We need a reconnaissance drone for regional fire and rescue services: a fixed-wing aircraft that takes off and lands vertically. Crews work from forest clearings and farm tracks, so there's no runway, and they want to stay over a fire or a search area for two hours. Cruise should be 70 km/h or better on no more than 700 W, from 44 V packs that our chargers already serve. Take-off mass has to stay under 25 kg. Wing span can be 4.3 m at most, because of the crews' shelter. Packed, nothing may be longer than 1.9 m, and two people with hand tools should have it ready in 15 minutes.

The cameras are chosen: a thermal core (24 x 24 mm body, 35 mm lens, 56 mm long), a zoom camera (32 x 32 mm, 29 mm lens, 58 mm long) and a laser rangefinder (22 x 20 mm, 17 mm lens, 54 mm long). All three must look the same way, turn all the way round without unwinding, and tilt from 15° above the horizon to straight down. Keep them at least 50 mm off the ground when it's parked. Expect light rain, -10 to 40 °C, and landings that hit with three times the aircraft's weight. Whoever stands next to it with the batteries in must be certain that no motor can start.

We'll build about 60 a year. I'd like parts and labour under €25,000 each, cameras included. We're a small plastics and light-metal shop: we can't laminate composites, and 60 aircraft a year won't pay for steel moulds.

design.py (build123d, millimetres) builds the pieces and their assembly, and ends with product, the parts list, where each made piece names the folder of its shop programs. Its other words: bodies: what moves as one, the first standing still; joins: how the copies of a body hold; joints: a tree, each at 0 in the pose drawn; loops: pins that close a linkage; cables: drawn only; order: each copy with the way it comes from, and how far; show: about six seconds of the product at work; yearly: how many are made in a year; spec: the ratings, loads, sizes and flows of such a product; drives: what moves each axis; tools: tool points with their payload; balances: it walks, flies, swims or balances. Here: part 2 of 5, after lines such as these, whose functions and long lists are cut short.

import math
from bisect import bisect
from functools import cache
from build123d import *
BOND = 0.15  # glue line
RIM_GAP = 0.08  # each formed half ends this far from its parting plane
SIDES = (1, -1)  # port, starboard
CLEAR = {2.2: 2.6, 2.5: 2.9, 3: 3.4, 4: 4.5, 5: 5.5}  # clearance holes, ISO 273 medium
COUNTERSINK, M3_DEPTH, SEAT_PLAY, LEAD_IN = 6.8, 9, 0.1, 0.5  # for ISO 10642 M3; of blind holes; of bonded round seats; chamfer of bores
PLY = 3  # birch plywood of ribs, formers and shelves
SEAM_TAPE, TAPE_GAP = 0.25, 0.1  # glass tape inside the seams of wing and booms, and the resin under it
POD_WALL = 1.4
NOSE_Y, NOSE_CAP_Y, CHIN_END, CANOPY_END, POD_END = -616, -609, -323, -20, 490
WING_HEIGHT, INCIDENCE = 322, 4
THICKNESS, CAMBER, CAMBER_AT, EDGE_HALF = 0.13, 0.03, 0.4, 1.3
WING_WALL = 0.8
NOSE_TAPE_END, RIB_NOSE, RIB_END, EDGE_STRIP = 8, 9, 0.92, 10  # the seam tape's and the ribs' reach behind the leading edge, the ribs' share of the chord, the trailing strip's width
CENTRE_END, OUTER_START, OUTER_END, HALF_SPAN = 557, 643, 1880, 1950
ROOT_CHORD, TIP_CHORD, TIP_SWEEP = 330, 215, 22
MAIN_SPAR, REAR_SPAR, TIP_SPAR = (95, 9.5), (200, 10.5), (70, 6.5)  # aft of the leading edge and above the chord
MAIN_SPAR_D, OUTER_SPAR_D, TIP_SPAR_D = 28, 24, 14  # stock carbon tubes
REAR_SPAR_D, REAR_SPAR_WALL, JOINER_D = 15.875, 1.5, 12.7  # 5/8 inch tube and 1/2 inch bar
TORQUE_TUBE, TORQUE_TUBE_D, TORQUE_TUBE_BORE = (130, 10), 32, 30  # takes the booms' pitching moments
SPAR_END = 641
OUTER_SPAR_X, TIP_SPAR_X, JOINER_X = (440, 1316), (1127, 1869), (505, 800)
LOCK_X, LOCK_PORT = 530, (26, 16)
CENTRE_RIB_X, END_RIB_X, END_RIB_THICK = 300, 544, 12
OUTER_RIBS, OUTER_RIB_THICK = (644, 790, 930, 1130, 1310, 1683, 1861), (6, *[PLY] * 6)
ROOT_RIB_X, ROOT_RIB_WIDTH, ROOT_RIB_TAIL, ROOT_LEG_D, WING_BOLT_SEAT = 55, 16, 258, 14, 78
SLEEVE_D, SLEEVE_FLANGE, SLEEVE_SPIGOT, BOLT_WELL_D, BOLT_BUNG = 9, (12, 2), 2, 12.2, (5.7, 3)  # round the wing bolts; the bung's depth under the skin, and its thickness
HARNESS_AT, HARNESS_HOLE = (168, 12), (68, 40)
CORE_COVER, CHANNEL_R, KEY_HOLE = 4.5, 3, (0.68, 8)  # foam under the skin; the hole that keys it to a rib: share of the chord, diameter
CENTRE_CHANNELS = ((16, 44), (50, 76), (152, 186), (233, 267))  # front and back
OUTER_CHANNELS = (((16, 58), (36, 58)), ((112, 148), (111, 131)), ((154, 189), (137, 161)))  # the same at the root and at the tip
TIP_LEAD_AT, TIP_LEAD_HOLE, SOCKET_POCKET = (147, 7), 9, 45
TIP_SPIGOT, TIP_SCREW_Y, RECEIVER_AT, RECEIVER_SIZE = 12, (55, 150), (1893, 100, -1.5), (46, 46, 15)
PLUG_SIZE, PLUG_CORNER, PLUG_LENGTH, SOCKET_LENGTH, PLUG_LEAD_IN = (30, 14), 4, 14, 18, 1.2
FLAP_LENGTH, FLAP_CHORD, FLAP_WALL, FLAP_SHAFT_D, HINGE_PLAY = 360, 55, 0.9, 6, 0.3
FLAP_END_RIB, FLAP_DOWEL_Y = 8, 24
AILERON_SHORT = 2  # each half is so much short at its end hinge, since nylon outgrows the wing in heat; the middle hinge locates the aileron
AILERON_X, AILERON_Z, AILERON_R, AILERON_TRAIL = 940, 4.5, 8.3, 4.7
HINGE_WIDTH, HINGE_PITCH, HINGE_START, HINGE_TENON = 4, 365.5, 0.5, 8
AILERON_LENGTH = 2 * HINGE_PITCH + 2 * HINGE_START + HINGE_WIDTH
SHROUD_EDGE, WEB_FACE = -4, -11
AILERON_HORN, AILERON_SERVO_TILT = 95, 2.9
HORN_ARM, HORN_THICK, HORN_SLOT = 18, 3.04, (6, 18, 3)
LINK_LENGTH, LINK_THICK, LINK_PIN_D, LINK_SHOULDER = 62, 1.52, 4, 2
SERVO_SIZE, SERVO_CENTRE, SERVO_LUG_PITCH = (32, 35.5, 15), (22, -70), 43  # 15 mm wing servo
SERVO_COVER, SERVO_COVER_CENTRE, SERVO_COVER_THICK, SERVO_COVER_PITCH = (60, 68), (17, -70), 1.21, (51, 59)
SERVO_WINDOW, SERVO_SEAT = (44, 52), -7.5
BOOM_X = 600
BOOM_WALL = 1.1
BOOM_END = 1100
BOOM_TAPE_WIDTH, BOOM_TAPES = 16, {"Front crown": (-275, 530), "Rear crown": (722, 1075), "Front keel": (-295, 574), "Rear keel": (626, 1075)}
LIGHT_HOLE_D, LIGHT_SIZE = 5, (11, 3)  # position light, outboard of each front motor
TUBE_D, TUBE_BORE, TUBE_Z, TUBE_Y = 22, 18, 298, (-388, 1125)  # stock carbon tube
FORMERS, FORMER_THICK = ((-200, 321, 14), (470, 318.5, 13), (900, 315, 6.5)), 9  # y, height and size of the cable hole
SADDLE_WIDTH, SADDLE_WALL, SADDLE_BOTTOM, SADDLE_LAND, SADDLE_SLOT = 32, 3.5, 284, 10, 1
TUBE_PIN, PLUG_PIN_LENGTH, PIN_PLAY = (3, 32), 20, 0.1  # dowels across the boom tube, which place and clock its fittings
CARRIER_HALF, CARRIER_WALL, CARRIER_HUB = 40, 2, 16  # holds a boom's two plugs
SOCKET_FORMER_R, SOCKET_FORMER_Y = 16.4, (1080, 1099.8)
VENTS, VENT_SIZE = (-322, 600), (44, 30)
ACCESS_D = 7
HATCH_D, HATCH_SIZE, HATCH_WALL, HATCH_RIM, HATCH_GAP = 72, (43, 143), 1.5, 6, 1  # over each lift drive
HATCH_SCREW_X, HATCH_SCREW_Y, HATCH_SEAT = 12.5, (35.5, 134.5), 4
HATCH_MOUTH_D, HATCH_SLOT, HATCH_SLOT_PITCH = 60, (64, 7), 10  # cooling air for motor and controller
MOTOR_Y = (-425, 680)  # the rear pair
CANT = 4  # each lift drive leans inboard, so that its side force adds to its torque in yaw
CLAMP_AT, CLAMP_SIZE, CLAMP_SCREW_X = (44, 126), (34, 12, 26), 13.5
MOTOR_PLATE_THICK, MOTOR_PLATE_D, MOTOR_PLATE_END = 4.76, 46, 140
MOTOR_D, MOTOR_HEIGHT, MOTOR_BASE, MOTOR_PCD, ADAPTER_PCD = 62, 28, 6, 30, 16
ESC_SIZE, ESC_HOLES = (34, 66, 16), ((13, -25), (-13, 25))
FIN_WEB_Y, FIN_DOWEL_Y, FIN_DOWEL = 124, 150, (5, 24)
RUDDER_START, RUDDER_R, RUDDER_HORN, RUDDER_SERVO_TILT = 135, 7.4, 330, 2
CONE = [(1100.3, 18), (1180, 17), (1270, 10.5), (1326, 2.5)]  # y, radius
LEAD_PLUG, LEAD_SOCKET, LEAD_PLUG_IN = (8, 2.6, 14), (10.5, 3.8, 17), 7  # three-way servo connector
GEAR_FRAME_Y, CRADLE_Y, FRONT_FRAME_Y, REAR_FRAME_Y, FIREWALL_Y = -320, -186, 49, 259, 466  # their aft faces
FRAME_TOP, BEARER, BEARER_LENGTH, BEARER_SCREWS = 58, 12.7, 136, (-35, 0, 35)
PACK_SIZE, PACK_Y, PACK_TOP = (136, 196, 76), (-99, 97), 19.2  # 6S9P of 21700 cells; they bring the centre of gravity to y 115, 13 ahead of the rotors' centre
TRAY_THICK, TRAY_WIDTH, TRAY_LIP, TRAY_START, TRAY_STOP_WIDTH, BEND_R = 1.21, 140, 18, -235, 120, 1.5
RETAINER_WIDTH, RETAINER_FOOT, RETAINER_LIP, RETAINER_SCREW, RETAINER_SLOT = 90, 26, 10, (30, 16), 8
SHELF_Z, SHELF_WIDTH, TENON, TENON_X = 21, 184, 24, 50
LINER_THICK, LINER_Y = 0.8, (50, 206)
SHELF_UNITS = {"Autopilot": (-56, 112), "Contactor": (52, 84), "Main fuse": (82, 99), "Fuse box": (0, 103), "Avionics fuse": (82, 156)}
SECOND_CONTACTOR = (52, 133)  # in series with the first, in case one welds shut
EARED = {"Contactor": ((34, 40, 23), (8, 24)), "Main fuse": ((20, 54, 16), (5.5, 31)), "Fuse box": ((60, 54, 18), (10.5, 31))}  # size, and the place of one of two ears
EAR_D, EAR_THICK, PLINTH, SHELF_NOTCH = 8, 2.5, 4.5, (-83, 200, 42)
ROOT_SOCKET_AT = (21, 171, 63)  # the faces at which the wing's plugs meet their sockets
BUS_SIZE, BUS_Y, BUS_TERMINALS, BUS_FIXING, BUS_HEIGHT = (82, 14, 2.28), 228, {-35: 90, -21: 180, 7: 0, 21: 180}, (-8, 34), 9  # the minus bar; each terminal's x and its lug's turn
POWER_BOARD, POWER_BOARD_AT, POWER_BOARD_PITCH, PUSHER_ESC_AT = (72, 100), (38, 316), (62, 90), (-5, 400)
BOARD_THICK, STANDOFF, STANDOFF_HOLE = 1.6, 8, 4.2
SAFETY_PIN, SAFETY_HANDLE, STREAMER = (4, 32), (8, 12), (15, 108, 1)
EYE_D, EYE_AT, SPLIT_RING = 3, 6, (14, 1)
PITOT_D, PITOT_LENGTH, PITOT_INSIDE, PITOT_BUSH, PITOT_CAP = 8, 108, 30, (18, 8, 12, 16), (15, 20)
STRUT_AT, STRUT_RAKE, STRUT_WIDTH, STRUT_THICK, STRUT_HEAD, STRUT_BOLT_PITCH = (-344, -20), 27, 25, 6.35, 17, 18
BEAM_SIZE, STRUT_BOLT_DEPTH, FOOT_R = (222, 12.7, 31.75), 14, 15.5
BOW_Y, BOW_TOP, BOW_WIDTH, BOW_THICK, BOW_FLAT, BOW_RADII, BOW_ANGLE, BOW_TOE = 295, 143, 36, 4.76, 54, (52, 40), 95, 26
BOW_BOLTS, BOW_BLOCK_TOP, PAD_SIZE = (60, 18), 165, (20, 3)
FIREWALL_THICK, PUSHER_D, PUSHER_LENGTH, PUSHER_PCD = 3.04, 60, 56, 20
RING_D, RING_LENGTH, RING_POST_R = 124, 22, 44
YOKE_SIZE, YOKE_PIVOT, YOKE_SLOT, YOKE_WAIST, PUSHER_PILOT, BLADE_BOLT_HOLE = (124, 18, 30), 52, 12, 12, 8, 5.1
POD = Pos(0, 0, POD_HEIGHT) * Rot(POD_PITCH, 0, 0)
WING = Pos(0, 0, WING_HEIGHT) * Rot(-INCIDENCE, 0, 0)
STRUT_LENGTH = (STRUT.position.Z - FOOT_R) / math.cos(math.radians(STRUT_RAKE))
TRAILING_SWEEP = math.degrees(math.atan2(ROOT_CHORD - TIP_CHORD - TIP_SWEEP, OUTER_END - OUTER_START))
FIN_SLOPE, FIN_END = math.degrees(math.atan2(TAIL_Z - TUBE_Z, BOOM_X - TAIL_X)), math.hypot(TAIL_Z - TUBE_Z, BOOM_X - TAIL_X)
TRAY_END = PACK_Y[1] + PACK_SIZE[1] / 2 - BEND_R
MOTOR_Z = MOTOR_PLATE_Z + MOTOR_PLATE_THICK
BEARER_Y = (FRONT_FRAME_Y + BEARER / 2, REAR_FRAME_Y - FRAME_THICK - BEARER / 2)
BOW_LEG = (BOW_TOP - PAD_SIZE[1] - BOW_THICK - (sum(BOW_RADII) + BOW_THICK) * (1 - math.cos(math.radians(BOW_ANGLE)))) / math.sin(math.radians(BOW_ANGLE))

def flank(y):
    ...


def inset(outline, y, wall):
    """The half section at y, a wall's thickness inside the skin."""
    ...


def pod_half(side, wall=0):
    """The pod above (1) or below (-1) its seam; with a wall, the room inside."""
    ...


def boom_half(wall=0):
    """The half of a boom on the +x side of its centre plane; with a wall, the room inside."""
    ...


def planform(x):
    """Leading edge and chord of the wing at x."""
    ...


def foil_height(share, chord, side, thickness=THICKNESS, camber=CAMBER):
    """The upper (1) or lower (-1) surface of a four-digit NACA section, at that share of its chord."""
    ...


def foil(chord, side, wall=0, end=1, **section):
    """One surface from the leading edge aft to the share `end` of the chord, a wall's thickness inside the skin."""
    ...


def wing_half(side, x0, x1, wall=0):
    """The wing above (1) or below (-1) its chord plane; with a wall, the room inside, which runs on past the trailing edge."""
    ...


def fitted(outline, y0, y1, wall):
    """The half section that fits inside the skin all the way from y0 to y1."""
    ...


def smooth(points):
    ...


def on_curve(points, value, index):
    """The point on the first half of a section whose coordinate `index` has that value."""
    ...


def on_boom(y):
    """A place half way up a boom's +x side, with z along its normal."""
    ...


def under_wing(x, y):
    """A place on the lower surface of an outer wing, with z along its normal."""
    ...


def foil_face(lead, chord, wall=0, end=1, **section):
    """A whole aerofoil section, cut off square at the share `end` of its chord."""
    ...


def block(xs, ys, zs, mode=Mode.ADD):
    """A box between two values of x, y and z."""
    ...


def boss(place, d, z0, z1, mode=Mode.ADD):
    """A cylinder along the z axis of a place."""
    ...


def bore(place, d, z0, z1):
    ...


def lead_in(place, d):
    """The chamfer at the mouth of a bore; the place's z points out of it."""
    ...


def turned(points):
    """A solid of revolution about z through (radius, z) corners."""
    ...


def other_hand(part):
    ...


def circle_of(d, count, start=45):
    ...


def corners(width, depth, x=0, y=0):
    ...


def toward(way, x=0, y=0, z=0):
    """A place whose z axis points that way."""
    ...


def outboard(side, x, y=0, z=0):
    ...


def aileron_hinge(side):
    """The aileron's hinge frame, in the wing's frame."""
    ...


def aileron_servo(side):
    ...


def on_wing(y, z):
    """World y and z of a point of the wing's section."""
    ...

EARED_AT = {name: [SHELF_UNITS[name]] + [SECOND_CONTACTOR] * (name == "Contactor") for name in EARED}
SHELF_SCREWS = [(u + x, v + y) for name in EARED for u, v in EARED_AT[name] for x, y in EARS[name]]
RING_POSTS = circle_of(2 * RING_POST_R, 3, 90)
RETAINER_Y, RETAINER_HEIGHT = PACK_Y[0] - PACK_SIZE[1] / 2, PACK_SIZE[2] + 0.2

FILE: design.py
RETAINER_HOLES = [(side * RETAINER_SCREW[0], RETAINER_Y - RETAINER_SCREW[1]) for side in SIDES]


def make_battery_tray():
    with BuildPart() as tray:
        with BuildSketch(Plane.XZ.offset(-TRAY_END)):
            with Locations((0, 50)):
                RectangleRounded(TRAY_WIDTH, 100, BEND_R + TRAY_THICK)
                RectangleRounded(TRAY_WIDTH - 2 * TRAY_THICK, 100 - 2 * TRAY_THICK, BEND_R, mode=Mode.SUBTRACT)
            Rectangle(2 * TRAY_WIDTH, 2 * TRAY_LIP, mode=Mode.INTERSECT)
        extrude(amount=TRAY_END - TRAY_START)
        with BuildSketch(Plane.YZ):  # the rear pack's stop
            with Locations((TRAY_END - 50 + BEND_R + TRAY_THICK, 50)):
                RectangleRounded(100, 100, BEND_R + TRAY_THICK)
                RectangleRounded(100 - 2 * TRAY_THICK, 100 - 2 * TRAY_THICK, BEND_R, mode=Mode.SUBTRACT)
            with Locations((TRAY_END, 0)):
                Rectangle(10, TRAY_LIP, align=Align.MIN, mode=Mode.INTERSECT)
        extrude(amount=TRAY_STOP_WIDTH / 2, both=True)
        with BuildSketch():
            with Locations([(0, y) for y in PACK_Y]):
                RectangleRounded(104, 164, 15)
            with Locations(RETAINER_HOLES):
                Circle(5.4 / 2)
        extrude(amount=TRAY_THICK, mode=Mode.SUBTRACT)
    return tray.part


def make_pack_retainer():
    """A Z of sheet that is set against the packs in its slots, and holds the front one down."""
    t, high = TRAY_THICK, RETAINER_HEIGHT
    with BuildPart() as retainer:
        with BuildSketch(Plane.YZ) as section:
            Polygon((-RETAINER_FOOT, 0), (0, 0), (0, high), (RETAINER_LIP, high), (RETAINER_LIP, high + t), (-t, high + t), (-t, t), (-RETAINER_FOOT, t), align=None)
            for corner, radius in (((0, 0), BEND_R + t), ((-t, t), BEND_R), ((0, high), BEND_R), ((-t, high + t), BEND_R + t)):
                fillet(section.vertices().sort_by_distance(corner)[0], radius)
        extrude(amount=RETAINER_WIDTH / 2, both=True)
        with BuildSketch():
            with Locations([(x, y - RETAINER_Y) for x, y in RETAINER_HOLES]):
                SlotOverall(RETAINER_SLOT, CLEAR[4], rotation=90)
        extrude(amount=t, mode=Mode.SUBTRACT)
    return retainer.part


def make_bus_base():
    """Bonded on the shelf: plinths for the contactors and the fuses, which are screwed on from above, two towers for the wing's sockets, and the minus bar's seat."""
    x, y, top = ROOT_SOCKET_AT
    top, (long, wide) = top - SHELF_Z - PLY, PLUG_SIZE
    with BuildPart() as base:
        with BuildSketch():
            for name, ((width, depth, _), _) in EARED.items():
                with Locations(EARED_AT[name]):
                    Rectangle(width, depth)
            with Locations((40, SHELF_UNITS["Contactor"][1])):
                Rectangle(70, 8)
            with Locations((SECOND_CONTACTOR[0], (SHELF_UNITS["Contactor"][1] + SECOND_CONTACTOR[1]) / 2)):
                Rectangle(24, 13)  # joins the contactors' plinths
            with Locations([(side * x, (SHELF_UNITS["Fuse box"][1] + BUS_Y) / 2) for side in SIDES]):
                Rectangle(6, BUS_Y - SHELF_UNITS["Fuse box"][1])
            for name, ((width, depth, _), _) in EARED.items():
                with Locations(EARED_AT[name]):
                    RectangleRounded(width - 6, depth - 8, 2, mode=Mode.SUBTRACT)
            with Locations(SHELF_SCREWS):
                Circle(4.5)
                Circle(4 / 2, mode=Mode.SUBTRACT)
        extrude(amount=PLINTH)
        for side in SIDES:
            with BuildSketch():
                with Locations((side * x, y)):
                    RectangleRounded(wide + 4, long + 4, 2)
            extrude(amount=top - 1)
            with BuildSketch(Plane.XY.offset(top - SOCKET_LENGTH)):
                with Locations((side * x, y)):
                    RectangleRounded(wide + 0.2, long + 0.2, PLUG_CORNER)
            extrude(amount=SOCKET_LENGTH, mode=Mode.SUBTRACT)
        block((-50, 50), (y - 10, y + 10), (PLINTH, top - 9), Mode.SUBTRACT)  # ways for the leads
        for side in SIDES:
            block((side * x - 4, side * x + 4), (y - long, y + long), (PLINTH, top - 9), Mode.SUBTRACT)
        block((-BUS_SIZE[0] / 2 - 1, BUS_SIZE[0] / 2 + 1), (BUS_Y - BUS_SIZE[1] / 2, BUS_Y + BUS_SIZE[1] / 2), (0, BUS_HEIGHT))
        for post in BUS_TERMINALS:
            block((post - 4.4, post + 4.4), (BUS_Y - 3.7, BUS_Y + 3.7), (1.5, BUS_HEIGHT), Mode.SUBTRACT)  # keeps a terminal's nut from turning
        with Locations([(fixing, BUS_Y, BUS_HEIGHT) for fixing in BUS_FIXING]):
            Hole(2.3 / 2, BUS_HEIGHT)
    return base.part


def make_bus_bar():
    with BuildPart() as bar:
        with BuildSketch():
            RectangleRounded(*BUS_SIZE[:2], 3)
            with Locations([(x, 0) for x in BUS_TERMINALS]):
                Circle(CLEAR[4] / 2, mode=Mode.SUBTRACT)
            with Locations([(x, 0) for x in BUS_FIXING]):
                Circle(CLEAR[3] / 2, mode=Mode.SUBTRACT)
        extrude(amount=BUS_SIZE[2])
    return bar.part


def circuit_board(size, holes):
    with BuildPart() as board:
        with BuildSketch():
            RectangleRounded(*size, 3)
            with Locations(holes):
                Circle(3.2 / 2, mode=Mode.SUBTRACT)
        extrude(amount=BOARD_THICK)
    return board.part


def make_power_board():
    return circuit_board(POWER_BOARD, corners(*POWER_BOARD_PITCH))


def make_autopilot_pad():
    with BuildPart() as pad:
        with BuildSketch():
            RectangleRounded(44, 90, 4)
        extrude(amount=3)
    return pad.part


def make_pack_liner():
    """A hard, slippery guard under the shelf, along which the rear pack slides."""
    with BuildPart() as pad:
        with BuildSketch():
            RectangleRounded(PACK_SIZE[0], LINER_Y[1] - LINER_Y[0], 4)
        extrude(amount=LINER_THICK)
    return pad.part


def pitot_bush_profile():
    head, high, shank, deep = PITOT_BUSH
    return [(shank / 2 - 0.5, -deep), (shank / 2, 0.5 - deep), (shank / 2, 0), (head / 2, 0), (head / 2, 2), (head / 2 - 3, high)]


def make_pitot_bush():
    with BuildPart() as bush:
        add(turned([(0, -PITOT_BUSH[3]), *pitot_bush_profile(), (0, PITOT_BUSH[1])]))
        Hole((PITOT_D + SEAT_PLAY) / 2)
    return bush.part


def make_streamer():
    width, length, thick = STREAMER
    with BuildPart() as streamer:
        with BuildSketch():
            with Locations((0, 5 - length / 2)):
                RectangleRounded(width, length, 5)
            Circle(SPLIT_RING[1] / 2 + 0.15, mode=Mode.SUBTRACT)
        extrude(amount=thick)
    return streamer.part


# ---------------------------------------------------------------- landing gear
def make_gear_beam():
    length, thick, high = BEAM_SIZE
    with BuildPart() as beam:
        Box(length, thick, high)
        with BuildSketch(Plane.XZ):
            with GridLocations(60, 0, 3, 1):
                SlotOverall(52, 22)
        extrude(amount=thick, both=True, mode=Mode.SUBTRACT)
        with Locations([outboard(side, length / 2, 0, end * STRUT_BOLT_PITCH / 2) for side in SIDES for end in SIDES]):
            Hole(5 / 2, STRUT_BOLT_DEPTH)
    return beam.part


def make_front_strut():
    with BuildPart() as strut:
        with BuildSketch():
            SlotCenterPoint((0, (STRUT_HEAD - STRUT_LENGTH) / 2), (0, STRUT_HEAD), STRUT_WIDTH)
            with GridLocations(0, STRUT_BOLT_PITCH, 1, 2):
                Circle(CLEAR[5] / 2, mode=Mode.SUBTRACT)
        extrude(amount=STRUT_THICK)
    return strut.part


def make_rear_bow():
    t, turn = BOW_THICK, math.radians(BOW_ANGLE)
    with BuildPart() as bow:
        with BuildSketch(Plane.XZ):
            with BuildLine():
                ends = []
                for depth in (0, t):
                    outer, inner = BOW_RADII[0] + t - depth, BOW_RADII[1] + depth
                    top = Line((0, -depth), (BOW_FLAT, -depth))
                    shoulder = JernArc(top @ 1, (1, 0), outer, -BOW_ANGLE)
                    leg = PolarLine(shoulder @ 1, BOW_LEG, -BOW_ANGLE)
                    ankle = JernArc(leg @ 1, (math.cos(turn), -math.sin(turn)), inner, BOW_ANGLE)
                    ends.append(PolarLine(ankle @ 1, BOW_TOE, 0) @ 1)
                Line(*ends)
                Line((0, 0), (0, -t))
            make_face()
            mirror(about=Plane.YZ)
        extrude(amount=BOW_WIDTH / 2, both=True)
        with Locations(corners(*BOW_BOLTS)):
            Hole(CLEAR[4] / 2, 2 * t)
    return bow.part


def make_bow_pad():
    """The dark wedge between the flat bow and the curved belly."""
    with BuildPart() as pad:
        with BuildSketch(Plane.XY.offset(BOW_TOP)):
            with Locations((0, BOW_Y)):
                RectangleRounded(2 * BOW_FLAT - 20, BOW_WIDTH, 4)
                with GridLocations(*BOW_BOLTS, 2, 2):
                    Circle(CLEAR[4] / 2, mode=Mode.SUBTRACT)
        extrude(amount=20)
        add(pod_half(-1).moved(POD * Pos(0, 0, -0.1)), mode=Mode.SUBTRACT)
    return pad.part


def make_bow_block():
    """The hard point inside the belly, which passes a landing to the rear frame."""
    with BuildPart() as hard_point:
        with BuildSketch(Plane.XY.offset(BOW_BLOCK_TOP)):
            with Locations((0, BOW_Y)):
                RectangleRounded(2 * BOW_FLAT - 20, 2 * (BOW_Y - REAR_FRAME_Y) + 4, 4)
                RectangleRounded(BOW_BOLTS[0] - 16, BOW_WIDTH + 8, 4, mode=Mode.SUBTRACT)
                with GridLocations(*BOW_BOLTS, 2, 2):
                    Circle(CLEAR[4] / 2, mode=Mode.SUBTRACT)
        extrude(amount=-30)
        add(pod_half(-1, POD_WALL + BOND).moved(POD), mode=Mode.INTERSECT)
        split(bisect_by=Plane(POD * toward("+Y", y=REAR_FRAME_Y + BOND)))
    return hard_point.part


# ---------------------------------------------------------------- pusher; z runs aft along its axis
RING_START = POD_END + 0.4 - FIREWALL_Y
RING_SCREW_SEAT = 6


def make_tail_ring():
    r, end = RING_D / 2, RING_START + RING_LENGTH
    with BuildPart() as ring:
        with BuildSketch(Plane.XZ) as section:
            Polygon((r - 5, RING_START), (r, RING_START), (r - 1, end), (PUSHER_D / 2 + 4, end), (PUSHER_D / 2 + 4, end - 2), (r - 5, end - 2), align=None)
            fillet(section.vertices().sort_by_distance((r, end))[0], 6)
        revolve(axis=Axis.Z)
        with Locations([(x, y, end) for x, y in circle_of(2 * RING_POST_R, 12, 0) if min(math.dist((x, -y), p) for p in RING_POSTS) > 1]):
            Hole(6, 2)  # cooling air leaves here
        for x, y in RING_POSTS:
            boss(Pos(x, -y), 9.5, 0, end)
            with Locations((x, -y, end)):
                CounterBoreHole(CLEAR[3] / 2, 6.5 / 2, end - RING_SCREW_SEAT)
    return ring.part


def make_pusher_yoke():
    """Forked at both ends for the folding blades; its own y lies along the blade bolts."""
    length, thick, wide = YOKE_SIZE
    with BuildPart() as yoke:
        with BuildSketch():
            RectangleRounded(length, wide, 2)
            for side in SIDES:
                with Locations((side * (YOKE_PIVOT + 6), 0)):
                    RectangleRounded(40, YOKE_SLOT, 3.5, mode=Mode.SUBTRACT)
                with Locations((side * 24, wide / 2 + 1), (side * 24, -wide / 2 - 1)):
                    Circle((wide - YOKE_WAIST) / 2 + 1, mode=Mode.SUBTRACT)
            Circle(PUSHER_PILOT / 2, mode=Mode.SUBTRACT)
            with Locations(circle_of(PUSHER_PCD, 4)):
                Circle(CLEAR[3] / 2, mode=Mode.SUBTRACT)
        extrude(amount=thick)
        with Locations([toward("+Y", side * YOKE_PIVOT, wide / 2, thick / 2) for side in SIDES]):
            Hole(BLADE_BOLT_HOLE / 2)
    return yoke.part


# ---------------------------------------------------------------- wing, in the wing's frame
ROOT_BOLT_AT = [WING.inverse() * POD * Pos(side * ROOT_RIB_X, y, FRAME_TOP) for side in SIDES for y in BEARER_Y]
WING_TOP = (58.5, 33.5)  # the upper skin's height over the front and the rear bearer
TIP_SCREW_AT = [under_wing(side * (OUTER_END - TIP_SPIGOT / 2), y) for side in SIDES for y in TIP_SCREW_Y]
ROUTED_R = 4.2  # inside corners of routed openings


def centre_plan(side):
    """What is left of a centre skin after routing, seen from above."""
    with BuildSketch() as plan:
        with Locations((0, ROOT_CHORD)):
            Rectangle(2 * CENTRE_END, ROOT_CHORD + 30, align=(Align.CENTER, Align.MAX))
        for place in ROOT_BOLT_AT:
            through = (place * Pos(0, 0, WING_TOP[place.position.Y > ROOT_CHORD / 2] if side > 0 else 12)).position
            with Locations((through.X, through.Y)):
                Circle(7 if side > 0 else ROOT_LEG_D / 2 + 2.5, mode=Mode.SUBTRACT)
        if side < 0:
            with Locations((0, HARNESS_AT[0] + 2)):
                RectangleRounded(*HARNESS_HOLE, ROUTED_R, mode=Mode.SUBTRACT)
            with Locations([(hand * LOCK_X, REAR_SPAR[0]) for hand in SIDES]):
                SlotOverall(*LOCK_PORT, rotation=90, mode=Mode.SUBTRACT)
    return plan.sketch


def outer_plan(side):
    """What is left of a port outer skin after routing, seen from above."""
    flat = lambda place: Pos(place.position.X, place.position.Y) * Rot(0, 0, -TRAILING_SWEEP)
    with BuildSketch() as plan:
        Polygon((OUTER_START, -30), (OUTER_END, -30), (OUTER_END, TIP_SWEEP + TIP_CHORD), (OUTER_START, ROOT_CHORD), align=None)
        with Locations(flat(aileron_hinge(1)) * Pos(AILERON_LENGTH / 2, SHROUD_EDGE + 50)):
            RectangleRounded(AILERON_LENGTH, 100, ROUTED_R, mode=Mode.SUBTRACT)
        if side < 0:
            with Locations(flat(aileron_servo(1) * Pos(*SERVO_COVER_CENTRE, SERVO_SEAT))):
                RectangleRounded(SERVO_COVER[0] + 1, SERVO_COVER[1] + 1, ROUTED_R + 0.5, mode=Mode.SUBTRACT)
    return plan.sketch


def wing_skin(side, x0, x1, plan):
    with BuildPart() as skin:
        add(wing_half(side, x0 - 2, x1 + 2))
        add(wing_half(side, x0 - 8, x1 + 8, WING_WALL), mode=Mode.SUBTRACT)
        extrude(plan.moved(Pos(0, 0, side * RIM_GAP)), 50, dir=(0, 0, side), mode=Mode.INTERSECT)
    return skin.part


def make_centre_upper_skin():
    return wing_skin(1, -CENTRE_END, CENTRE_END, centre_plan(1))


def make_centre_lower_skin():
    return wing_skin(-1, -CENTRE_END, CENTRE_END, centre_plan(-1))


@cache
def make_port_upper_skin():
    return wing_skin(1, OUTER_START, OUTER_END, outer_plan(1))


@cache
def make_port_lower_skin():
    skin = wing_skin(-1, OUTER_START, OUTER_END, outer_plan(-1))
    with BuildPart() as drilled:
        add(skin)
        for place in TIP_SCREW_AT[:2]:
            bore(place, CLEAR[2.2], -2, 1)
    return drilled.part


def make_starboard_upper_skin():
    return other_hand(make_port_upper_skin())


def make_starboard_lower_skin():
    return other_hand(make_port_lower_skin())


def duct_y(x):
    """Where an outer wing's leads lie at x, in its rear channel."""
    return HARNESS_AT[0] + (TIP_LEAD_AT[0] - HARNESS_AT[0]) * (x - OUTER_START) / (OUTER_RIBS[-1] - OUTER_START)


def channels(x):
    """The sections of a core's channels at x."""
    (lead, chord), share = planform(x), (x - OUTER_START) / (OUTER_END - OUTER_START)
    edges = CENTRE_CHANNELS if share < 0 else [[a + (b - a) * share for a, b in zip(*ends)] for ends in OUTER_CHANNELS]
    corner = lambda y, side: (y, foil_height((y - lead) / chord, chord, side) - side * (WING_WALL + BOND + CORE_COVER))
    faces = []
    for front, back in edges:
        with BuildSketch() as channel:
            Polygon(corner(front, -1), corner(back, -1), corner(back, 1), corner(front, 1), align=None)
            fillet(channel.vertices(), CHANNEL_R)
        faces.append(channel.face())
    return faces


def key_hole_at(x):
    lead, chord = planform(x)
    return lead + KEY_HOLE[0] * chord, sum(foil_height(KEY_HOLE[0], chord, side) for side in SIDES) / 2


def plug_way():
    with BuildSketch() as opening:
        with Locations(HARNESS_AT):
            RectangleRounded(PLUG_SIZE[0] + 0.3, PLUG_SIZE[1] + 0.3, PLUG_CORNER)
    return opening.sketch


def rib_face(x, spars, plug=False, in_core=False):
    """A rib whose outer face is at x, with holes for its spars, (place, diameter) each; within a core it has a window for each channel."""
    (lead, chord), way, windows = planform(x), plug_way(), channels(x)
    with BuildSketch() as rib:
        add(foil_face(lead, chord, WING_WALL + BOND, RIB_END))
        with Locations((lead, 0)):
            Rectangle(2 * RIB_NOSE, 40, mode=Mode.SUBTRACT)  # room for the seam tape
        for place, d in spars:
            with Locations(place):
                Circle(d / 2 + 0.1, mode=Mode.SUBTRACT)
        if in_core:
            add(windows, mode=Mode.SUBTRACT)
            with Locations(key_hole_at(x)):
                Circle(KEY_HOLE[1] / 2, mode=Mode.SUBTRACT)
        else:
            with Locations((lead + 0.125 * chord, 0.016 * chord)):
                SlotOverall(0.11 * chord, 0.055 * chord, mode=Mode.SUBTRACT)
        if plug:
            add(way, mode=Mode.SUBTRACT)
    return rib.sketch


CENTRE_SPARS = ((MAIN_SPAR, MAIN_SPAR_D), (REAR_SPAR, REAR_SPAR_D))
CENTRE_TUBES = (*CENTRE_SPARS, (TORQUE_TUBE, TORQUE_TUBE_D))


def centre_rib(thick, in_core):
    outline = rib_face(0, CENTRE_TUBES, plug=not in_core, in_core=in_core)
    with BuildPart() as rib:
        extrude(outline, thick, dir=(0, 0, 1))
    return rib.part


def make_centre_rib():
    return centre_rib(PLY, in_core=True)


def make_end_rib():
    """Passes a boom's pitching moment from the two spars to the torque tube."""
    return centre_rib(END_RIB_THICK, in_core=False)


OUTER_TUBES = ((MAIN_SPAR, OUTER_SPAR_D, OUTER_SPAR_X), (TIP_SPAR, TIP_SPAR_D, TIP_SPAR_X), (REAR_SPAR, JOINER_D, JOINER_X))
AILERON_SHAFT = [(x - AILERON_X) / math.cos(math.radians(TRAILING_SWEEP)) for x in (OUTER_RIBS[2] + PLY + 1, OUTER_END - 0.5)]  # along the hinge, from rib C to the tip


@cache
def outer_rib(index):
    x, thick = OUTER_RIBS[index], OUTER_RIB_THICK[index]
    lead, chord = planform(x + thick)
    holes = [(place, d) for place, d, (x0, x1) in OUTER_TUBES if x0 < x < x1]
    if x > AILERON_X + AILERON_LENGTH:
        holes.append(((sum(planform(x + thick / 2)) - FLAP_CHORD, AILERON_Z), FLAP_SHAFT_D + 0.6))
    if x == OUTER_RIBS[-1]:
        holes.append((TIP_LEAD_AT, TIP_LEAD_HOLE))
    outline = rib_face(x + thick, holes, plug=index == 0, in_core=x in OUTER_RIBS[1:-1])
    with BuildPart() as rib:
        extrude(outline, thick, dir=(0, 0, 1))
        if AILERON_X < x < AILERON_X + AILERON_LENGTH:
            block((lead + chord - FLAP_CHORD + WEB_FACE - PLY - BOND, ROOT_CHORD), (-30, 30), (0, thick), Mode.SUBTRACT)
    return rib.part


def make_outer_rib_a():
    return outer_rib(0)


def make_outer_rib_b():
    return outer_rib(1)


def make_outer_rib_c():
    return outer_rib(2)


def make_outer_rib_d():
    return outer_rib(3)


def make_outer_rib_e():
    return outer_rib(4)


def make_outer_rib_f():
    return outer_rib(5)


def make_outer_rib_g():
    return outer_rib(6)


def make_root_rib():
    """Passes the wing's load from the tubes to two legs, which are bolted to the bearers through sleeves."""
    outline = rib_face(0, CENTRE_TUBES, plug=True)
    legs = [Pos(-ROOT_RIB_X, 0, 0) * place for place in ROOT_BOLT_AT[:2]]
    section, floor = Plane.YZ * outline, WING_BOLT_SEAT - FRAME_TOP - SLEEVE_FLANGE[1]
    with BuildPart() as wells:
        for leg in legs:
            boss(leg, BOLT_WELL_D + 7, 0, 80)
        extrude(Plane.YZ * foil_face(0, ROOT_CHORD, WING_WALL + BOND, RIB_END), ROOT_RIB_WIDTH, both=True, mode=Mode.INTERSECT)
    with BuildPart() as rib:
        extrude(section, ROOT_RIB_WIDTH / 2, both=True)
        add(wells.part)
        for leg, high in zip(legs, (44, 22)):
            boss(leg, ROOT_LEG_D, 0, high)
            bore(leg, SLEEVE_D + SEAT_PLAY, 0, floor)
            bore(leg, BOLT_WELL_D, floor, 80)
        for side in SIDES:
            block((side * PLY / 2, side * ROOT_RIB_WIDTH), (ROOT_RIB_TAIL, ROOT_CHORD), (-20, 20), Mode.SUBTRACT)  # a plain web behind the rear leg
    return rib.part


def sleeve_profile():
    """From the spigot up to the flange; z = 0 is the bolt's seat."""
    r, (flange, thick), foot = SLEEVE_D / 2, SLEEVE_FLANGE, FRAME_TOP - SLEEVE_SPIGOT - WING_BOLT_SEAT
    return [(r - LEAD_IN, foot), (r, foot + LEAD_IN), (r, -thick), (flange / 2, -thick), (flange / 2, 0)]


def make_bolt_sleeve():
    """Takes a wing bolt's preload metal to metal, and its spigot places the wing on the bearer."""
    profile = sleeve_profile()
    return turned([(CLEAR[5] / 2, profile[0][1]), *profile, (CLEAR[5] / 2, 0)])


def make_plug_bridge():
    """Holds the wing's two plugs between the root ribs, so that they enter their sockets as the wing is set down; z = 0 is their face."""
    x, (long, wide), half = ROOT_SOCKET_AT[0], PLUG_SIZE, ROOT_RIB_X - ROOT_RIB_WIDTH / 2 - BOND
    with BuildPart() as bridge:
        block((-half, half), (-long / 2 - 2, long / 2 + 2), (PLUG_LENGTH - 2, PLUG_LENGTH + 2))
        for side in SIDES:
            block((side * (half - 2.5), side * half), (-long / 2 - 2, long / 2 + 2), (PLUG_LENGTH - 2, PLUG_LENGTH + 7))
            block((side * x - wide / 2 - 2, side * x + wide / 2 + 2), (-long / 2 - 2, long / 2 + 2), (2, PLUG_LENGTH))
        with BuildSketch():
            with GridLocations(2 * x, 0, 2, 1):
                RectangleRounded(wide + 0.2, long + 0.2, PLUG_CORNER)
        extrude(amount=PLUG_LENGTH, mode=Mode.SUBTRACT)
        with BuildSketch():
            with GridLocations(2 * x, 0, 2, 1):
                RectangleRounded(wide - 4, long - 4, 2)
            RectangleRounded(16, long - 8, 2)
        extrude(amount=PLUG_LENGTH + 2, mode=Mode.SUBTRACT)
    return bridge.part


def strip_outline():
    """The room between the skins at the trailing edge, which is at y = 0."""
    inside = lambda y, side: foil_height(1 + y / TIP_CHORD, TIP_CHORD, side) - side * (WING_WALL + BOND)
    return [(y, round(inside(y, side), 2)) for y, side in ((-EDGE_STRIP, -1), (0, -1), (0, 1), (-EDGE_STRIP, 1))]


STRIPS = {"Centre": (-CENTRE_END, CENTRE_END), "Inner": (OUTER_START + 1.5, AILERON_X - 0.5), "Outer": (AILERON_X + AILERON_LENGTH + 4, OUTER_END - 0.5)}


def edge_strip(name):
    """A wedge to which both skins are bonded, and which closes the trailing edge."""
    with BuildPart() as strip:
        with BuildSketch(Plane.YZ):
            Polygon(*strip_outline(), align=None)
        extrude(amount=(STRIPS[name][1] - STRIPS[name][0]) / 2, both=True)
    return strip.part


def make_centre_edge_strip():
    return edge_strip("Centre")


def make_inner_edge_strip():
    return edge_strip("Inner")


def make_outer_edge_strip():
    return edge_strip("Outer")


def inside_skin(x, side, depth, end=None):
    """One surface of the section at x, so far inside the skin."""
    lead, chord = planform(x)
    return [(lead + y, z) for y, z in foil(chord, side, WING_WALL + depth, end or 1 + 4 / chord)]


def nose_tape(x0, x1):
    """Laid in the lower skin's leading edge; the upper skin closes over its other half."""
    wires = []
    for x in (x0, x1):
        curves = [[smooth(inside_skin(x, side, depth)).geom_adaptor() for side in SIDES] for depth in (TAPE_GAP, TAPE_GAP + SEAM_TAPE)]
        end = 2.5 * math.sqrt(ROOT_CHORD / planform(x)[1] * NOSE_TAPE_END / 7.5) - 0.1
        outer, inner = ([[curve.Value(end * k / 8).Coord()[:2] for k in range(9)] for curve in pair] for pair in curves)
        ends = [Edge.make_line(a[-1], b[-1]) for a, b in zip(outer, inner)]
        wires.append(Plane.YZ.offset(x) * Wire([*map(smooth, outer + inner), *ends]))
    return Solid.make_loft(wires, ruled=True)


def core_blank(x0, x1):
    """The room between the skins, from the seam tape to the trailing strip, less the channels."""
    wires = []
    for x in (x0, x1):
        end = 1 - (EDGE_STRIP + 0.3) / planform(x)[1]
        surfaces = [inside_skin(x, side, TAPE_GAP + SEAM_TAPE + BOND, end)[:4] + inside_skin(x, side, BOND, end)[4:] for side in SIDES]
        wires.append(Plane.YZ.offset(x) * Wire([*map(smooth, surfaces), Edge.make_line(surfaces[0][-1], surfaces[1][-1])]))
    ends = [[Plane.YZ.offset(x) * face.outer_wire() for face in channels(x)] for x in (x0 - 1, x1 + 1)]
    return Solid.make_loft(wires, ruled=True) - [Solid.make_loft(pair, ruled=True) for pair in zip(*ends)]


@cache
def make_port_centre_core():
    """Poured into the open wing round waxed bars, and sanded flush with the ribs. The bars are drawn before the end rib and the upper skin go on."""
    x0, x1 = ROOT_RIB_X + ROOT_RIB_WIDTH / 2 + 2, END_RIB_X - BOND
    with BuildPart() as core:
        add(core_blank(x0, x1))
        for place, d in CENTRE_TUBES:
            bore(toward("+X", 0, *place), d + 0.2, x0, x1)
        rib_room(CENTRE_RIB_X, PLY)
        with BuildSketch(Plane.XY.offset(REAR_SPAR[1] + REAR_SPAR_D / 2 + 2)):
            with Locations((LOCK_X, REAR_SPAR[0])):
                SlotOverall(*LOCK_PORT, rotation=90)
        extrude(amount=-40, mode=Mode.SUBTRACT)
    return core.part


def rib_room(x, thick):
    """Takes a rib's place out of a core, but for its key hole."""
    with BuildSketch(Plane.YZ.offset(x - 0.05)) as room:
        Rectangle(2 * ROOT_CHORD, 80)
        with Locations(key_hole_at(x + thick)):
            Circle(KEY_HOLE[1] / 2 - 0.1, mode=Mode.SUBTRACT)
    extrude(room.sketch, thick + 0.1, dir=(1, 0, 0), mode=Mode.SUBTRACT)

@cache
def make_port_wing_core():
    """As the centre core. The carbon spars are waxed and bonded to one rib each, so that the panel grows and shrinks freely along them."""
    x0, x1, way = OUTER_RIBS[0] + OUTER_RIB_THICK[0] + BOND, OUTER_RIBS[-1] - BOND, plug_way()
    hinge, servo = aileron_hinge(1), aileron_servo(1) * Pos(*SERVO_COVER_CENTRE, SERVO_SEAT)
    with BuildPart() as core:
        add(core_blank(x0, x1))
        for place, d, (start, end) in OUTER_TUBES:
            bore(toward("+X", 0, *place), d + 0.2, start - 3, end + 3)
        extrude(Plane.YZ * way, OUTER_START + SOCKET_POCKET, dir=(1, 0, 0), mode=Mode.SUBTRACT)
        with Locations(hinge * Pos(AILERON_LENGTH / 2, WEB_FACE - PLY - BOND, 0)):
            Box(AILERON_LENGTH + 24, 100, 60, align=(Align.CENTER, Align.MIN, Align.CENTER), mode=Mode.SUBTRACT)
        bore(hinge * toward("+X"), FLAP_SHAFT_D + 0.6, AILERON_LENGTH, AILERON_SHAFT[1])
        with Locations(servo):
            Box(SERVO_COVER[0] + 12.3, SERVO_COVER[1] + 6.3, 2 * SERVO_FRAME_THICK + 0.3, mode=Mode.SUBTRACT)
            Box(*SERVO_WINDOW, 2 * SERVO_SIZE[2] + 8, mode=Mode.SUBTRACT)
        for x, thick in list(zip(OUTER_RIBS, OUTER_RIB_THICK))[1:-1]:
            rib_room(x, thick)
    return core.part


def make_starboard_centre_core():
    return other_hand(make_port_centre_core())


def make_starboard_wing_core():
    return other_hand(make_port_wing_core())


def make_rear_spar():
    with BuildPart() as spar:
        with BuildSketch(Plane.YZ):
            Circle(REAR_SPAR_D / 2)
            Circle(REAR_SPAR_D / 2 - REAR_SPAR_WALL, mode=Mode.SUBTRACT)
        extrude(amount=SPAR_END, both=True)
        with Locations([(side * LOCK_X, 0) for side in SIDES]):
            Hole(CLEAR[4] / 2)
    return spar.part


def make_wing_joiner():
    with BuildPart() as joiner:
        Cylinder(JOINER_D / 2, JOINER_X[1] - JOINER_X[0], align=(Align.CENTER, Align.CENTER, Align.MIN))
        chamfer(joiner.edges().filter_by(GeomType.CIRCLE), 1)
        with Locations(toward("+Y", 0, JOINER_D / 2, LOCK_X - JOINER_X[0])):
            Hole(4 / 2)
    return joiner.part


@cache
def make_port_wing_tip():
    """Holds a satellite receiver and its compass, far from the motors' currents, and keeps the aileron's hinge pin in."""
    start, span, (x, y, z), (long, wide, high) = OUTER_END + BOND, HALF_SPAN - OUTER_END, RECEIVER_AT, RECEIVER_SIZE

    def section(share, wall=0, end=1):
        sweep, thin = 1 - math.sqrt(1 - (0.97 * share) ** 2), math.sqrt(1 - (0.96 * share) ** 2)
        face = foil_face(TIP_SWEEP + 85 * sweep, TIP_CHORD - 105 * sweep, wall, end, thickness=THICKNESS * thin)
        return (Plane.YZ.offset(start + share * (span - BOND)) * face).outer_wire()

    spigot, room = (Plane.YZ.offset(start + 1) * foil_face(TIP_SWEEP, TIP_CHORD, WING_WALL + wall, end) for wall, end in ((BOND, 0.85), (1.4, 0.8)))
    with BuildPart() as tip:
        add(Solid.make_loft([section(share) for share in (0, 0.2, 0.4, 0.58, 0.74, 0.87, 0.95, 1)]))
        add(Solid.make_loft([section(share, 1.2, 0.85) for share in (0.04, 0.25, 0.45, 0.58, 0.76)]), mode=Mode.SUBTRACT)
        extrude(spigot, TIP_SPIGOT + 1, dir=(-1, 0, 0))
        extrude(room.moved(Pos(-1, 0, 0)), TIP_SPIGOT + 1, dir=(-1, 0, 0), mode=Mode.SUBTRACT)
        block((start - TIP_SPIGOT, x + long / 2), (y - 8, y + 8), (z - 3, z))  # the receiver's seat
        block((start - TIP_SPIGOT, x + long / 2), (y - wide / 2 - 0.3, y + wide / 2 + 0.3), (z, z + high + 0.4), Mode.SUBTRACT)
        for place in TIP_SCREW_AT[:2]:
            boss(place, 6, -7.5, -WING_WALL - 0.8)
            bore(place, SERVO_PILOT, -7.5, 0)
    return tip.part


def make_starboard_wing_tip():
    return other_hand(make_port_wing_tip())


# ---------------------------------------------------------------- control surfaces, in a hinge's frame
HINGES = [HINGE_START + HINGE_WIDTH / 2 + k * HINGE_PITCH for k in range(3)]


def make_aileron_web():
    """Closes the wing ahead of the aileron and carries its hinges; flat, x along the hinge."""
    def edge(along, side):
        x, y, _ = (aileron_hinge(1) * Pos(along, WEB_FACE, 0)).position
        lead, chord = planform(x)
        return along, foil_height((y - lead) / chord, chord, side) - side * (WING_WALL + BOND) - AILERON_Z

    ends = (-5.5, AILERON_LENGTH + 6)
    with BuildPart() as web:
        with BuildSketch():
            Polygon(edge(ends[0], -1), edge(ends[1], -1), edge(ends[1], 1), edge(ends[0], 1), align=None)
            with Locations([(x, 0) for x in HINGES]):
                Rectangle(HINGE_WIDTH + 0.2, HINGE_TENON + 0.2, mode=Mode.SUBTRACT)
        extrude(amount=PLY / 2, both=True)
    return web.part


def make_aileron_hinge():
    with BuildPart() as hinge:
        with BuildSketch(Plane.YZ):
            Circle(6.5)
            with Locations((WEB_FACE / 2, 0)):
                Rectangle(-WEB_FACE, 13)
            with Locations((WEB_FACE, 0)):
                Rectangle(2 * PLY, HINGE_TENON)
            Circle((FLAP_SHAFT_D + HINGE_PLAY) / 2, mode=Mode.SUBTRACT)
        extrude(amount=HINGE_WIDTH / 2, both=True)
    return hinge.part


def flap_face(radius, wall=0):
    """A round nose about the hinge, and straight flanks to the trailing edge."""
    edge = 0.9
    lean = math.asin((radius - edge) / FLAP_CHORD)
    r = radius - wall
    end = FLAP_CHORD if not wall else (r - math.cos(lean)) / math.sin(lean)
    touch, tail = (r * math.sin(lean), r * math.cos(lean)), (end, (r - end * math.sin(lean)) / math.cos(lean))
    low = lambda p: (p[0], -p[1])
    return Plane.YZ * Face(Wire([Edge.make_three_point_arc(touch, (-r, 0), low(touch)), Edge.make_line(low(touch), low(tail)), Edge.make_line(low(tail), tail), Edge.make_line(tail, touch)]))


def flap(radius, length, horn=None):
    """A hollow printed surface that turns on a dry hinge pin; the horn's slot goes through, so that it serves either side."""
    ribs = [(0, FLAP_END_RIB), (horn - 4, horn + 4) if horn else (length / 2 - 1, length / 2 + 1), (length - FLAP_END_RIB, length)]
    with BuildPart() as surface:
        extrude(flap_face(radius), length, dir=(1, 0, 0))
        for (_, x0), (x1, _) in zip(ribs, ribs[1:]):
            extrude(flap_face(radius, FLAP_WALL).moved(Pos(x0, 0, 0)), x1 - x0, dir=(1, 0, 0), mode=Mode.SUBTRACT)
        bore(toward("+X"), FLAP_SHAFT_D + HINGE_PLAY, 0, length)
        bore(toward("+X", 0, FLAP_DOWEL_Y), FIN_DOWEL[0] + 0.1, 0, length)  # lets the powder out, and takes the dowel between an aileron's halves
        if horn:
            block((horn - HORN_THICK / 2 - 0.1, horn + HORN_THICK / 2 + 0.1), (HORN_SLOT[0] - 0.1, HORN_SLOT[1] + 0.1), (-10, 10), Mode.SUBTRACT)
    return surface.part


def make_inner_aileron():
    return flap(AILERON_R, FLAP_LENGTH - AILERON_SHORT)


def make_outer_aileron():
    return flap(AILERON_R, FLAP_LENGTH - AILERON_SHORT, AILERON_HORN)


def make_ruddervator():
    return flap(RUDDER_R, FLAP_LENGTH, RUDDER_HORN)


def make_control_horn():
    """Flat; x runs aft and y up, from the hinge."""
    front, back, top = HORN_SLOT
    with BuildPart() as horn:
        with BuildSketch():
            Polygon((front, top), (front, -8.5), (-3, 3 - HORN_ARM), (2.4, -3.5 - HORN_ARM), (back, -8.5), (back, top), align=None)
            with Locations((0, -HORN_ARM)):
                Circle(4.25)
                Circle(3 / 2, mode=Mode.SUBTRACT)
        extrude(amount=HORN_THICK / 2, both=True)
    return horn.part


def make_push_link():
    with BuildPart() as link:
        with BuildSketch():
            SlotCenterToCenter(LINK_LENGTH, 5)
            with GridLocations(LINK_LENGTH, 0, 2, 1):
                Circle(4.25)
                Circle(LINK_PIN_D / 2, mode=Mode.SUBTRACT)
        extrude(amount=LINK_THICK / 2, both=True)
    return link.part


SERVO_SCREWS = [(SERVO_CENTRE[0], SERVO_CENTRE[1] + end * SERVO_LUG_PITCH / 2) for end in SIDES]
COVER_SCREWS = corners(*SERVO_COVER_PITCH, *SERVO_COVER_CENTRE)
SERVO_FRAME_THICK, SERVO_PILOT = 6, 1.7


def make_servo_cover():
    """The servo is screwed to its inner face, and the arm reaches through its slot."""
    with BuildPart() as cover:
        with BuildSketch():
            with Locations(SERVO_COVER_CENTRE):
                RectangleRounded(*SERVO_COVER, ROUTED_R)
            with Locations((0, -LINK_LENGTH)):
                SlotOverall(22, 5, rotation=90, mode=Mode.SUBTRACT)
            with Locations(SERVO_SCREWS):
                Circle(CLEAR[2.5] / 2, mode=Mode.SUBTRACT)
            with Locations(COVER_SCREWS):
                Circle(CLEAR[2.2] / 2, mode=Mode.SUBTRACT)
        extrude(amount=SERVO_COVER_THICK / 2, both=True)
    return cover.part


def make_servo_frame():
    with BuildPart() as frame:
        with BuildSketch():
            with Locations(SERVO_COVER_CENTRE):
                RectangleRounded(SERVO_COVER[0] + 12, SERVO_COVER[1] + 6, 6)
                RectangleRounded(*SERVO_WINDOW, 2, mode=Mode.SUBTRACT)
            with Locations(COVER_SCREWS):
                Circle(SERVO_PILOT / 2, mode=Mode.SUBTRACT)
        extrude(amount=SERVO_FRAME_THICK / 2, both=True)
    return frame.part


# ---------------------------------------------------------------- booms; x from the boom's centre plane, y and z as in the product
ACCESS_HOLES = [(MOTOR_PCD / math.sqrt(8), MOTOR_Y[0] + end * MOTOR_PCD / math.sqrt(8)) for end in SIDES]


def vent_face():
    with BuildSketch() as vent:
        RectangleRounded(*VENT_SIZE, ROUTED_R)
    return vent.sketch


def hatch_face(shrink=0):
    """The opening through which a lift drive comes out; y runs from the motor toward its controller."""
    with BuildSketch() as hatch:
        Circle(HATCH_D / 2 - shrink)
        RectangleRounded(HATCH_SIZE[0] - 2 * shrink, HATCH_SIZE[1] - shrink, ROUTED_R - shrink, align=(Align.CENTER, Align.MIN))
    return hatch.sketch


HATCH_AT = [Pos(0, y, MOTOR_Z + 10) * Rot(0, 0, turn) for y, turn in zip(MOTOR_Y, (0, 180))]
HATCH_SCREWS = [(side * HATCH_SCREW_X, y) for y in HATCH_SCREW_Y for side in SIDES]
LIGHT_AT = on_boom(MOTOR_Y[0])


def lift_frame(side, end):
    """The face of the front (0) or rear (1) motor plate, leant inboard about the boom tube; y runs from the motor toward its controller."""
    return Pos(0, MOTOR_Y[end], TUBE_Z) * Rot(0, -side * CANT, 0) * Pos(0, 0, MOTOR_Z - TUBE_Z) * Rot(0, 0, 180 * end)


@cache
def drive_hatch(end):
    """A rimmed piece of the port boom's top, on four posts that are screwed to the motor plate."""
    place, plate = HATCH_AT[end], lift_frame(1, end)
    outside, inside = hatch_face(HATCH_GAP), hatch_face(HATCH_GAP + HATCH_WALL)
    with BuildPart() as room:
        extrude(inside.moved(place), 40, dir=(0, 0, 1))
        add(boom_half().moved(Pos(0, 0, -HATCH_WALL)), mode=Mode.INTERSECT)
    posts, below = [], boom_half().moved(Pos(0, 0, -HATCH_WALL / 2))
    for x, y in HATCH_SCREWS:
        with BuildPart() as post:
            boss(plate * Pos(x, y), 8.5, 0, 50)
            add(below if (plate * Pos(x, y)).position.X > 0 else below.mirror(Plane.YZ), mode=Mode.INTERSECT)
        posts.append(post.part)
    with BuildPart() as hatch:
        extrude(outside.moved(place), 40, dir=(0, 0, 1))
        add(boom_half(), mode=Mode.INTERSECT)
        add(boom_half().moved(Pos(0, 0, -HATCH_RIM)), mode=Mode.SUBTRACT)
        add(room.part, mode=Mode.SUBTRACT)
        mirror(about=Plane.YZ)
        add(posts)
        bore(place, HATCH_MOUTH_D, 0, 40)  # the rotor's wash cools motor and controller, and leaves by the vent below
        with BuildSketch(Plane(place)):
            with Locations((0, sum(CLAMP_AT) / 2)):
                with GridLocations(HATCH_SLOT_PITCH, 0, 3, 1):
                    SlotOverall(*HATCH_SLOT, rotation=90)
        extrude(amount=40, mode=Mode.SUBTRACT)
        for x, y in HATCH_SCREWS:
            bore(plate * Pos(x, y), CLEAR[3], 0, 50)
            bore(plate * Pos(x, y), 6.2, HATCH_SEAT, 50)
    return hatch.part


def make_port_front_hatch():
    return drive_hatch(0)


def make_port_rear_hatch():
    return drive_hatch(1)


def make_starboard_front_hatch():
    return other_hand(drive_hatch(0))


def make_starboard_rear_hatch():
    return other_hand(drive_hatch(1))


def boom_windows():
    """Openings for the spars and the plug, in y and z."""
    with BuildSketch() as windows:
        for place, d in CENTRE_SPARS:
            with Locations(on_wing(*place)):
                Circle(d / 2 + 0.5)
        with Locations(on_wing(*HARNESS_AT)):
            RectangleRounded(PLUG_SIZE[0] + 1.5, PLUG_SIZE[1] + 1.5, ROUTED_R, rotation=-INCIDENCE)
    return windows.sketch


@cache
def make_boom_shell_right():
    windows, vent, hatch = boom_windows(), vent_face(), hatch_face()
    with BuildPart() as shell:
        add(boom_half())
        add(boom_half(BOOM_WALL), mode=Mode.SUBTRACT)
        block((RIM_GAP, 60), (-600, BOOM_END), (200, 400), Mode.INTERSECT)
        extrude(Plane.YZ * windows, 60, dir=(1, 0, 0), mode=Mode.SUBTRACT)
        for place in HATCH_AT:
            extrude(hatch.moved(place), 40, dir=(0, 0, 1), mode=Mode.SUBTRACT)
        for y in VENTS:
            extrude(vent.moved(Pos(0, y, TUBE_Z) * Rot(0, 0, 90)), -50, mode=Mode.SUBTRACT)
        for x, y in ACCESS_HOLES:
            bore(Pos(x, y), ACCESS_D, 200, TUBE_Z)
        bore(LIGHT_AT, LIGHT_HOLE_D, -4, 2)
    return shell.part


def make_boom_shell_left():
    return other_hand(make_boom_shell_right())


def under_seam(y, crown_side, depth):
    """Five points of a boom's inside, (x, z) each, from its top or bottom seam to the tape's edge, so far inside the shell."""
    points = inset(flank, y, BOOM_WALL + depth)
    return [on_curve(points if crown_side else points[::-1], BOOM_TAPE_WIDTH * k / 8, 1)[1::-1] for k in range(5)]


def boom_tape(name):
    """Laid in the right half of a boom along a seam; the left half closes over it."""
    (y0, y1), wires = BOOM_TAPES[name], []
    for k in range(count := round((y1 - y0) / 20) + 1):
        y = y0 + (y1 - y0) * k / (count - 1)
        outer, inner = ([(-x, y, z) for x, z in half[:0:-1]] + [(0, y, half[0][1])] + [(x, y, z) for x, z in half[1:]]
                        for depth in (TAPE_GAP, TAPE_GAP + SEAM_TAPE) for half in [under_seam(y, "crown" in name, depth)])
        wires.append(Wire.make_polygon(outer + inner[::-1]))
    return Solid.make_loft(wires)


def former(index):
    y, height, way = FORMERS[index]
    half = fitted(flank, y - FORMER_THICK, y, BOOM_WALL + BOND)
    top, bottom = (pick(under_seam(at, pick is min, TAPE_GAP + SEAM_TAPE + BOND)[-1][1] for at in (y - FORMER_THICK, y)) for pick in (min, max))
    with BuildPart() as rib:
        with BuildSketch():
            add(Face(Wire([smooth([(side * v, u) for u, v in half]) for side in SIDES])))
            with Locations((0, (top + bottom) / 2)):
                Rectangle(100, top - bottom, mode=Mode.INTERSECT)  # room for the seam tapes
            with Locations((0, TUBE_Z)):
                Circle(TUBE_D / 2 + 0.1, mode=Mode.SUBTRACT)
            with Locations((0, height)):
                Circle(way / 2, mode=Mode.SUBTRACT)
        extrude(amount=FORMER_THICK)
    return rib.part


def make_front_former():
    return former(0)


def make_middle_former():
    return former(1)


def make_rear_former():
    return former(2)


def saddle(spar, d, slot=0):
    """Pinned and bonded on the boom tube, and slides on a wing spar, on whose axis the origin is. A slotted seat is also short, so that the two saddles never bind."""
    drop = on_wing(*spar)[1] - TUBE_Z
    radius = d / 2 + SADDLE_WALL + slot
    with BuildPart() as fitting:
        with BuildSketch(Plane.YZ):
            Circle(radius)
            Rectangle(2 * radius, drop + TUBE_Z - SADDLE_BOTTOM, align=(Align.CENTER, Align.MAX))
        extrude(amount=SADDLE_WIDTH / 2, both=True)
        bore(toward("+Y", z=-drop), TUBE_D + SEAT_PLAY, -radius, radius)
        bore(toward("+X", z=-drop), TUBE_PIN[0], -SADDLE_WIDTH, SADDLE_WIDTH)
        lead_in(toward("+Y", 0, radius, -drop), TUBE_D + SEAT_PLAY)
        if slot:
            with BuildSketch(Plane.YZ):
                SlotCenterToCenter(slot, d + SEAT_PLAY)
            extrude(amount=SADDLE_WIDTH / 2, both=True, mode=Mode.SUBTRACT)
            for side in SIDES:
                bore(outboard(side, SADDLE_LAND / 2), d + SEAT_PLAY + 1.5 * slot, 0, SADDLE_WIDTH)
        else:
            bore(toward("+X"), d + SEAT_PLAY, -SADDLE_WIDTH, SADDLE_WIDTH)
        for side in SIDES:
            lead_in(outboard(side, SADDLE_WIDTH / 2), d + SEAT_PLAY + 1.5 * slot)
    return fitting.part


def make_front_saddle():
    return saddle(*CENTRE_SPARS[0])


def make_rear_saddle():
    return saddle(*CENTRE_SPARS[1], SADDLE_SLOT)


def make_plug_carrier():
    """Pinned and bonded on the boom tube; holds a plug toward each wing panel. The origin is on the plugs' axis."""
    drop, back, (long, wide) = on_wing(*HARNESS_AT)[1] - TUBE_Z, BOOM_X - CENTRE_END - 0.2 - PLUG_LENGTH, PLUG_SIZE
    across, up = long / 2 + CARRIER_WALL, wide / 2 + CARRIER_WALL
    with BuildPart() as seats:
        block((-CARRIER_HALF, CARRIER_HALF), (-across, across), (-up - CARRIER_WALL, -wide / 2 - 0.1))
        for side in SIDES:
            block((side * (back - CARRIER_WALL), side * CARRIER_HALF), (-across, across), (-up, up))
            with BuildSketch(Plane(outboard(side, back))):
                RectangleRounded(long + 0.2, wide + 0.2, PLUG_CORNER)
            extrude(amount=PLUG_LENGTH, mode=Mode.SUBTRACT)
        block((-CARRIER_HALF, CARRIER_HALF), (2 - long / 2, long / 2 - 2), (1 - wide / 2, wide / 2 - 1), Mode.SUBTRACT)  # the leads' way
    with BuildPart() as carrier:
        add(seats.part.moved(Rot(-INCIDENCE, 0, 0)))
        block((-TUBE_PIN[1] / 2, TUBE_PIN[1] / 2), (-CARRIER_HUB / 2, CARRIER_HUB / 2), (SADDLE_BOTTOM - TUBE_Z - drop, -up))
        bore(toward("+Y", z=-drop), TUBE_D + 0.2, -CARRIER_HUB, CARRIER_HUB)
        bore(toward("+X", z=-drop), TUBE_PIN[0] + PIN_PLAY, -CARRIER_HALF, CARRIER_HALF)
    return carrier.part


def make_socket_former():
    """Closes the boom's end and holds the ruddervator's socket in line with the tail cone's plug; z runs aft, and it has a pin hole for either boom."""
    (y0, y1), (wide, high, long) = SOCKET_FORMER_Y, LEAD_SOCKET
    with BuildPart() as fitting:
        boss(Pos(), 2 * SOCKET_FORMER_R, y0, y1)
        bore(Pos(), TUBE_D + 0.2, y0, y1)
        block((-wide / 2 - 0.1, wide / 2 + 0.1), (0, -SOCKET_FORMER_R), (CONE[0][0] - long, y1), Mode.SUBTRACT)
        block((-2, 2), (0, -SOCKET_FORMER_R), (y0, y1), Mode.SUBTRACT)
        for side in SIDES:
            bore(Rot(0, 0, side * FIN_SLOPE) * toward("+X", z=(y0 + y1) / 2), TUBE_PIN[0] + PIN_PLAY, -SOCKET_FORMER_R, SOCKET_FORMER_R)
    return fitting.part


CLAMP_PIN_AT = Rot(0, 0, -CANT) * toward("+X")


def make_tube_clamp():
    """Pinned and bonded on the boom tube, whose axis is its z; the pin's slant gives the drive its cant, and it is turned end for end for the other hand."""
    wide, long, high = CLAMP_SIZE
    with BuildPart() as clamp:
        with BuildSketch() as outline:
            Rectangle(wide, high)
            fillet(outline.vertices().group_by(Axis.Y)[0], 9)
            fillet(outline.vertices().group_by(Axis.Y)[-1], 1.5)
            Circle((TUBE_D + SEAT_PLAY) / 2, mode=Mode.SUBTRACT)
        extrude(amount=long / 2, both=True)
        for way, end in zip(("+Z", "-Z"), SIDES):
            lead_in(toward(way, z=end * long / 2), TUBE_D + SEAT_PLAY)
        with Locations([toward("+Y", side * CLAMP_SCREW_X, high / 2) for side in SIDES]):
            Hole(3 / 2, M3_DEPTH)
        bore(CLAMP_PIN_AT, TUBE_PIN[0], -wide, wide)
    return clamp.part


CLAMP_SCREWS = [(side * CLAMP_SCREW_X, y) for y in CLAMP_AT for side in SIDES]
ESC_SCREWS = [(x, y + sum(CLAMP_AT) / 2) for x, y in ESC_HOLES]


def make_motor_plate():
    with BuildPart() as plate:
        with BuildSketch():
            Circle(MOTOR_PLATE_D / 2)
            RectangleRounded(CLAMP_SIZE[0] + 3, MOTOR_PLATE_END, 4, align=(Align.CENTER, Align.MIN))
            Circle(7, mode=Mode.SUBTRACT)
            with Locations((0, sum(CLAMP_AT) / 2)):
                SlotOverall(56, 16, rotation=90, mode=Mode.SUBTRACT)
            with Locations(circle_of(MOTOR_PCD, 4)):
                Circle(CLEAR[4] / 2, mode=Mode.SUBTRACT)
            with Locations(CLAMP_SCREWS + ESC_SCREWS):
                Circle(CLEAR[3] / 2, mode=Mode.SUBTRACT)
            with Locations(HATCH_SCREWS):
                Circle(3 / 2, mode=Mode.SUBTRACT)
        extrude(amount=MOTOR_PLATE_THICK)
    return plate.part


DRIVE_PINS = circle_of(ADAPTER_PCD + 1, 2, 0)
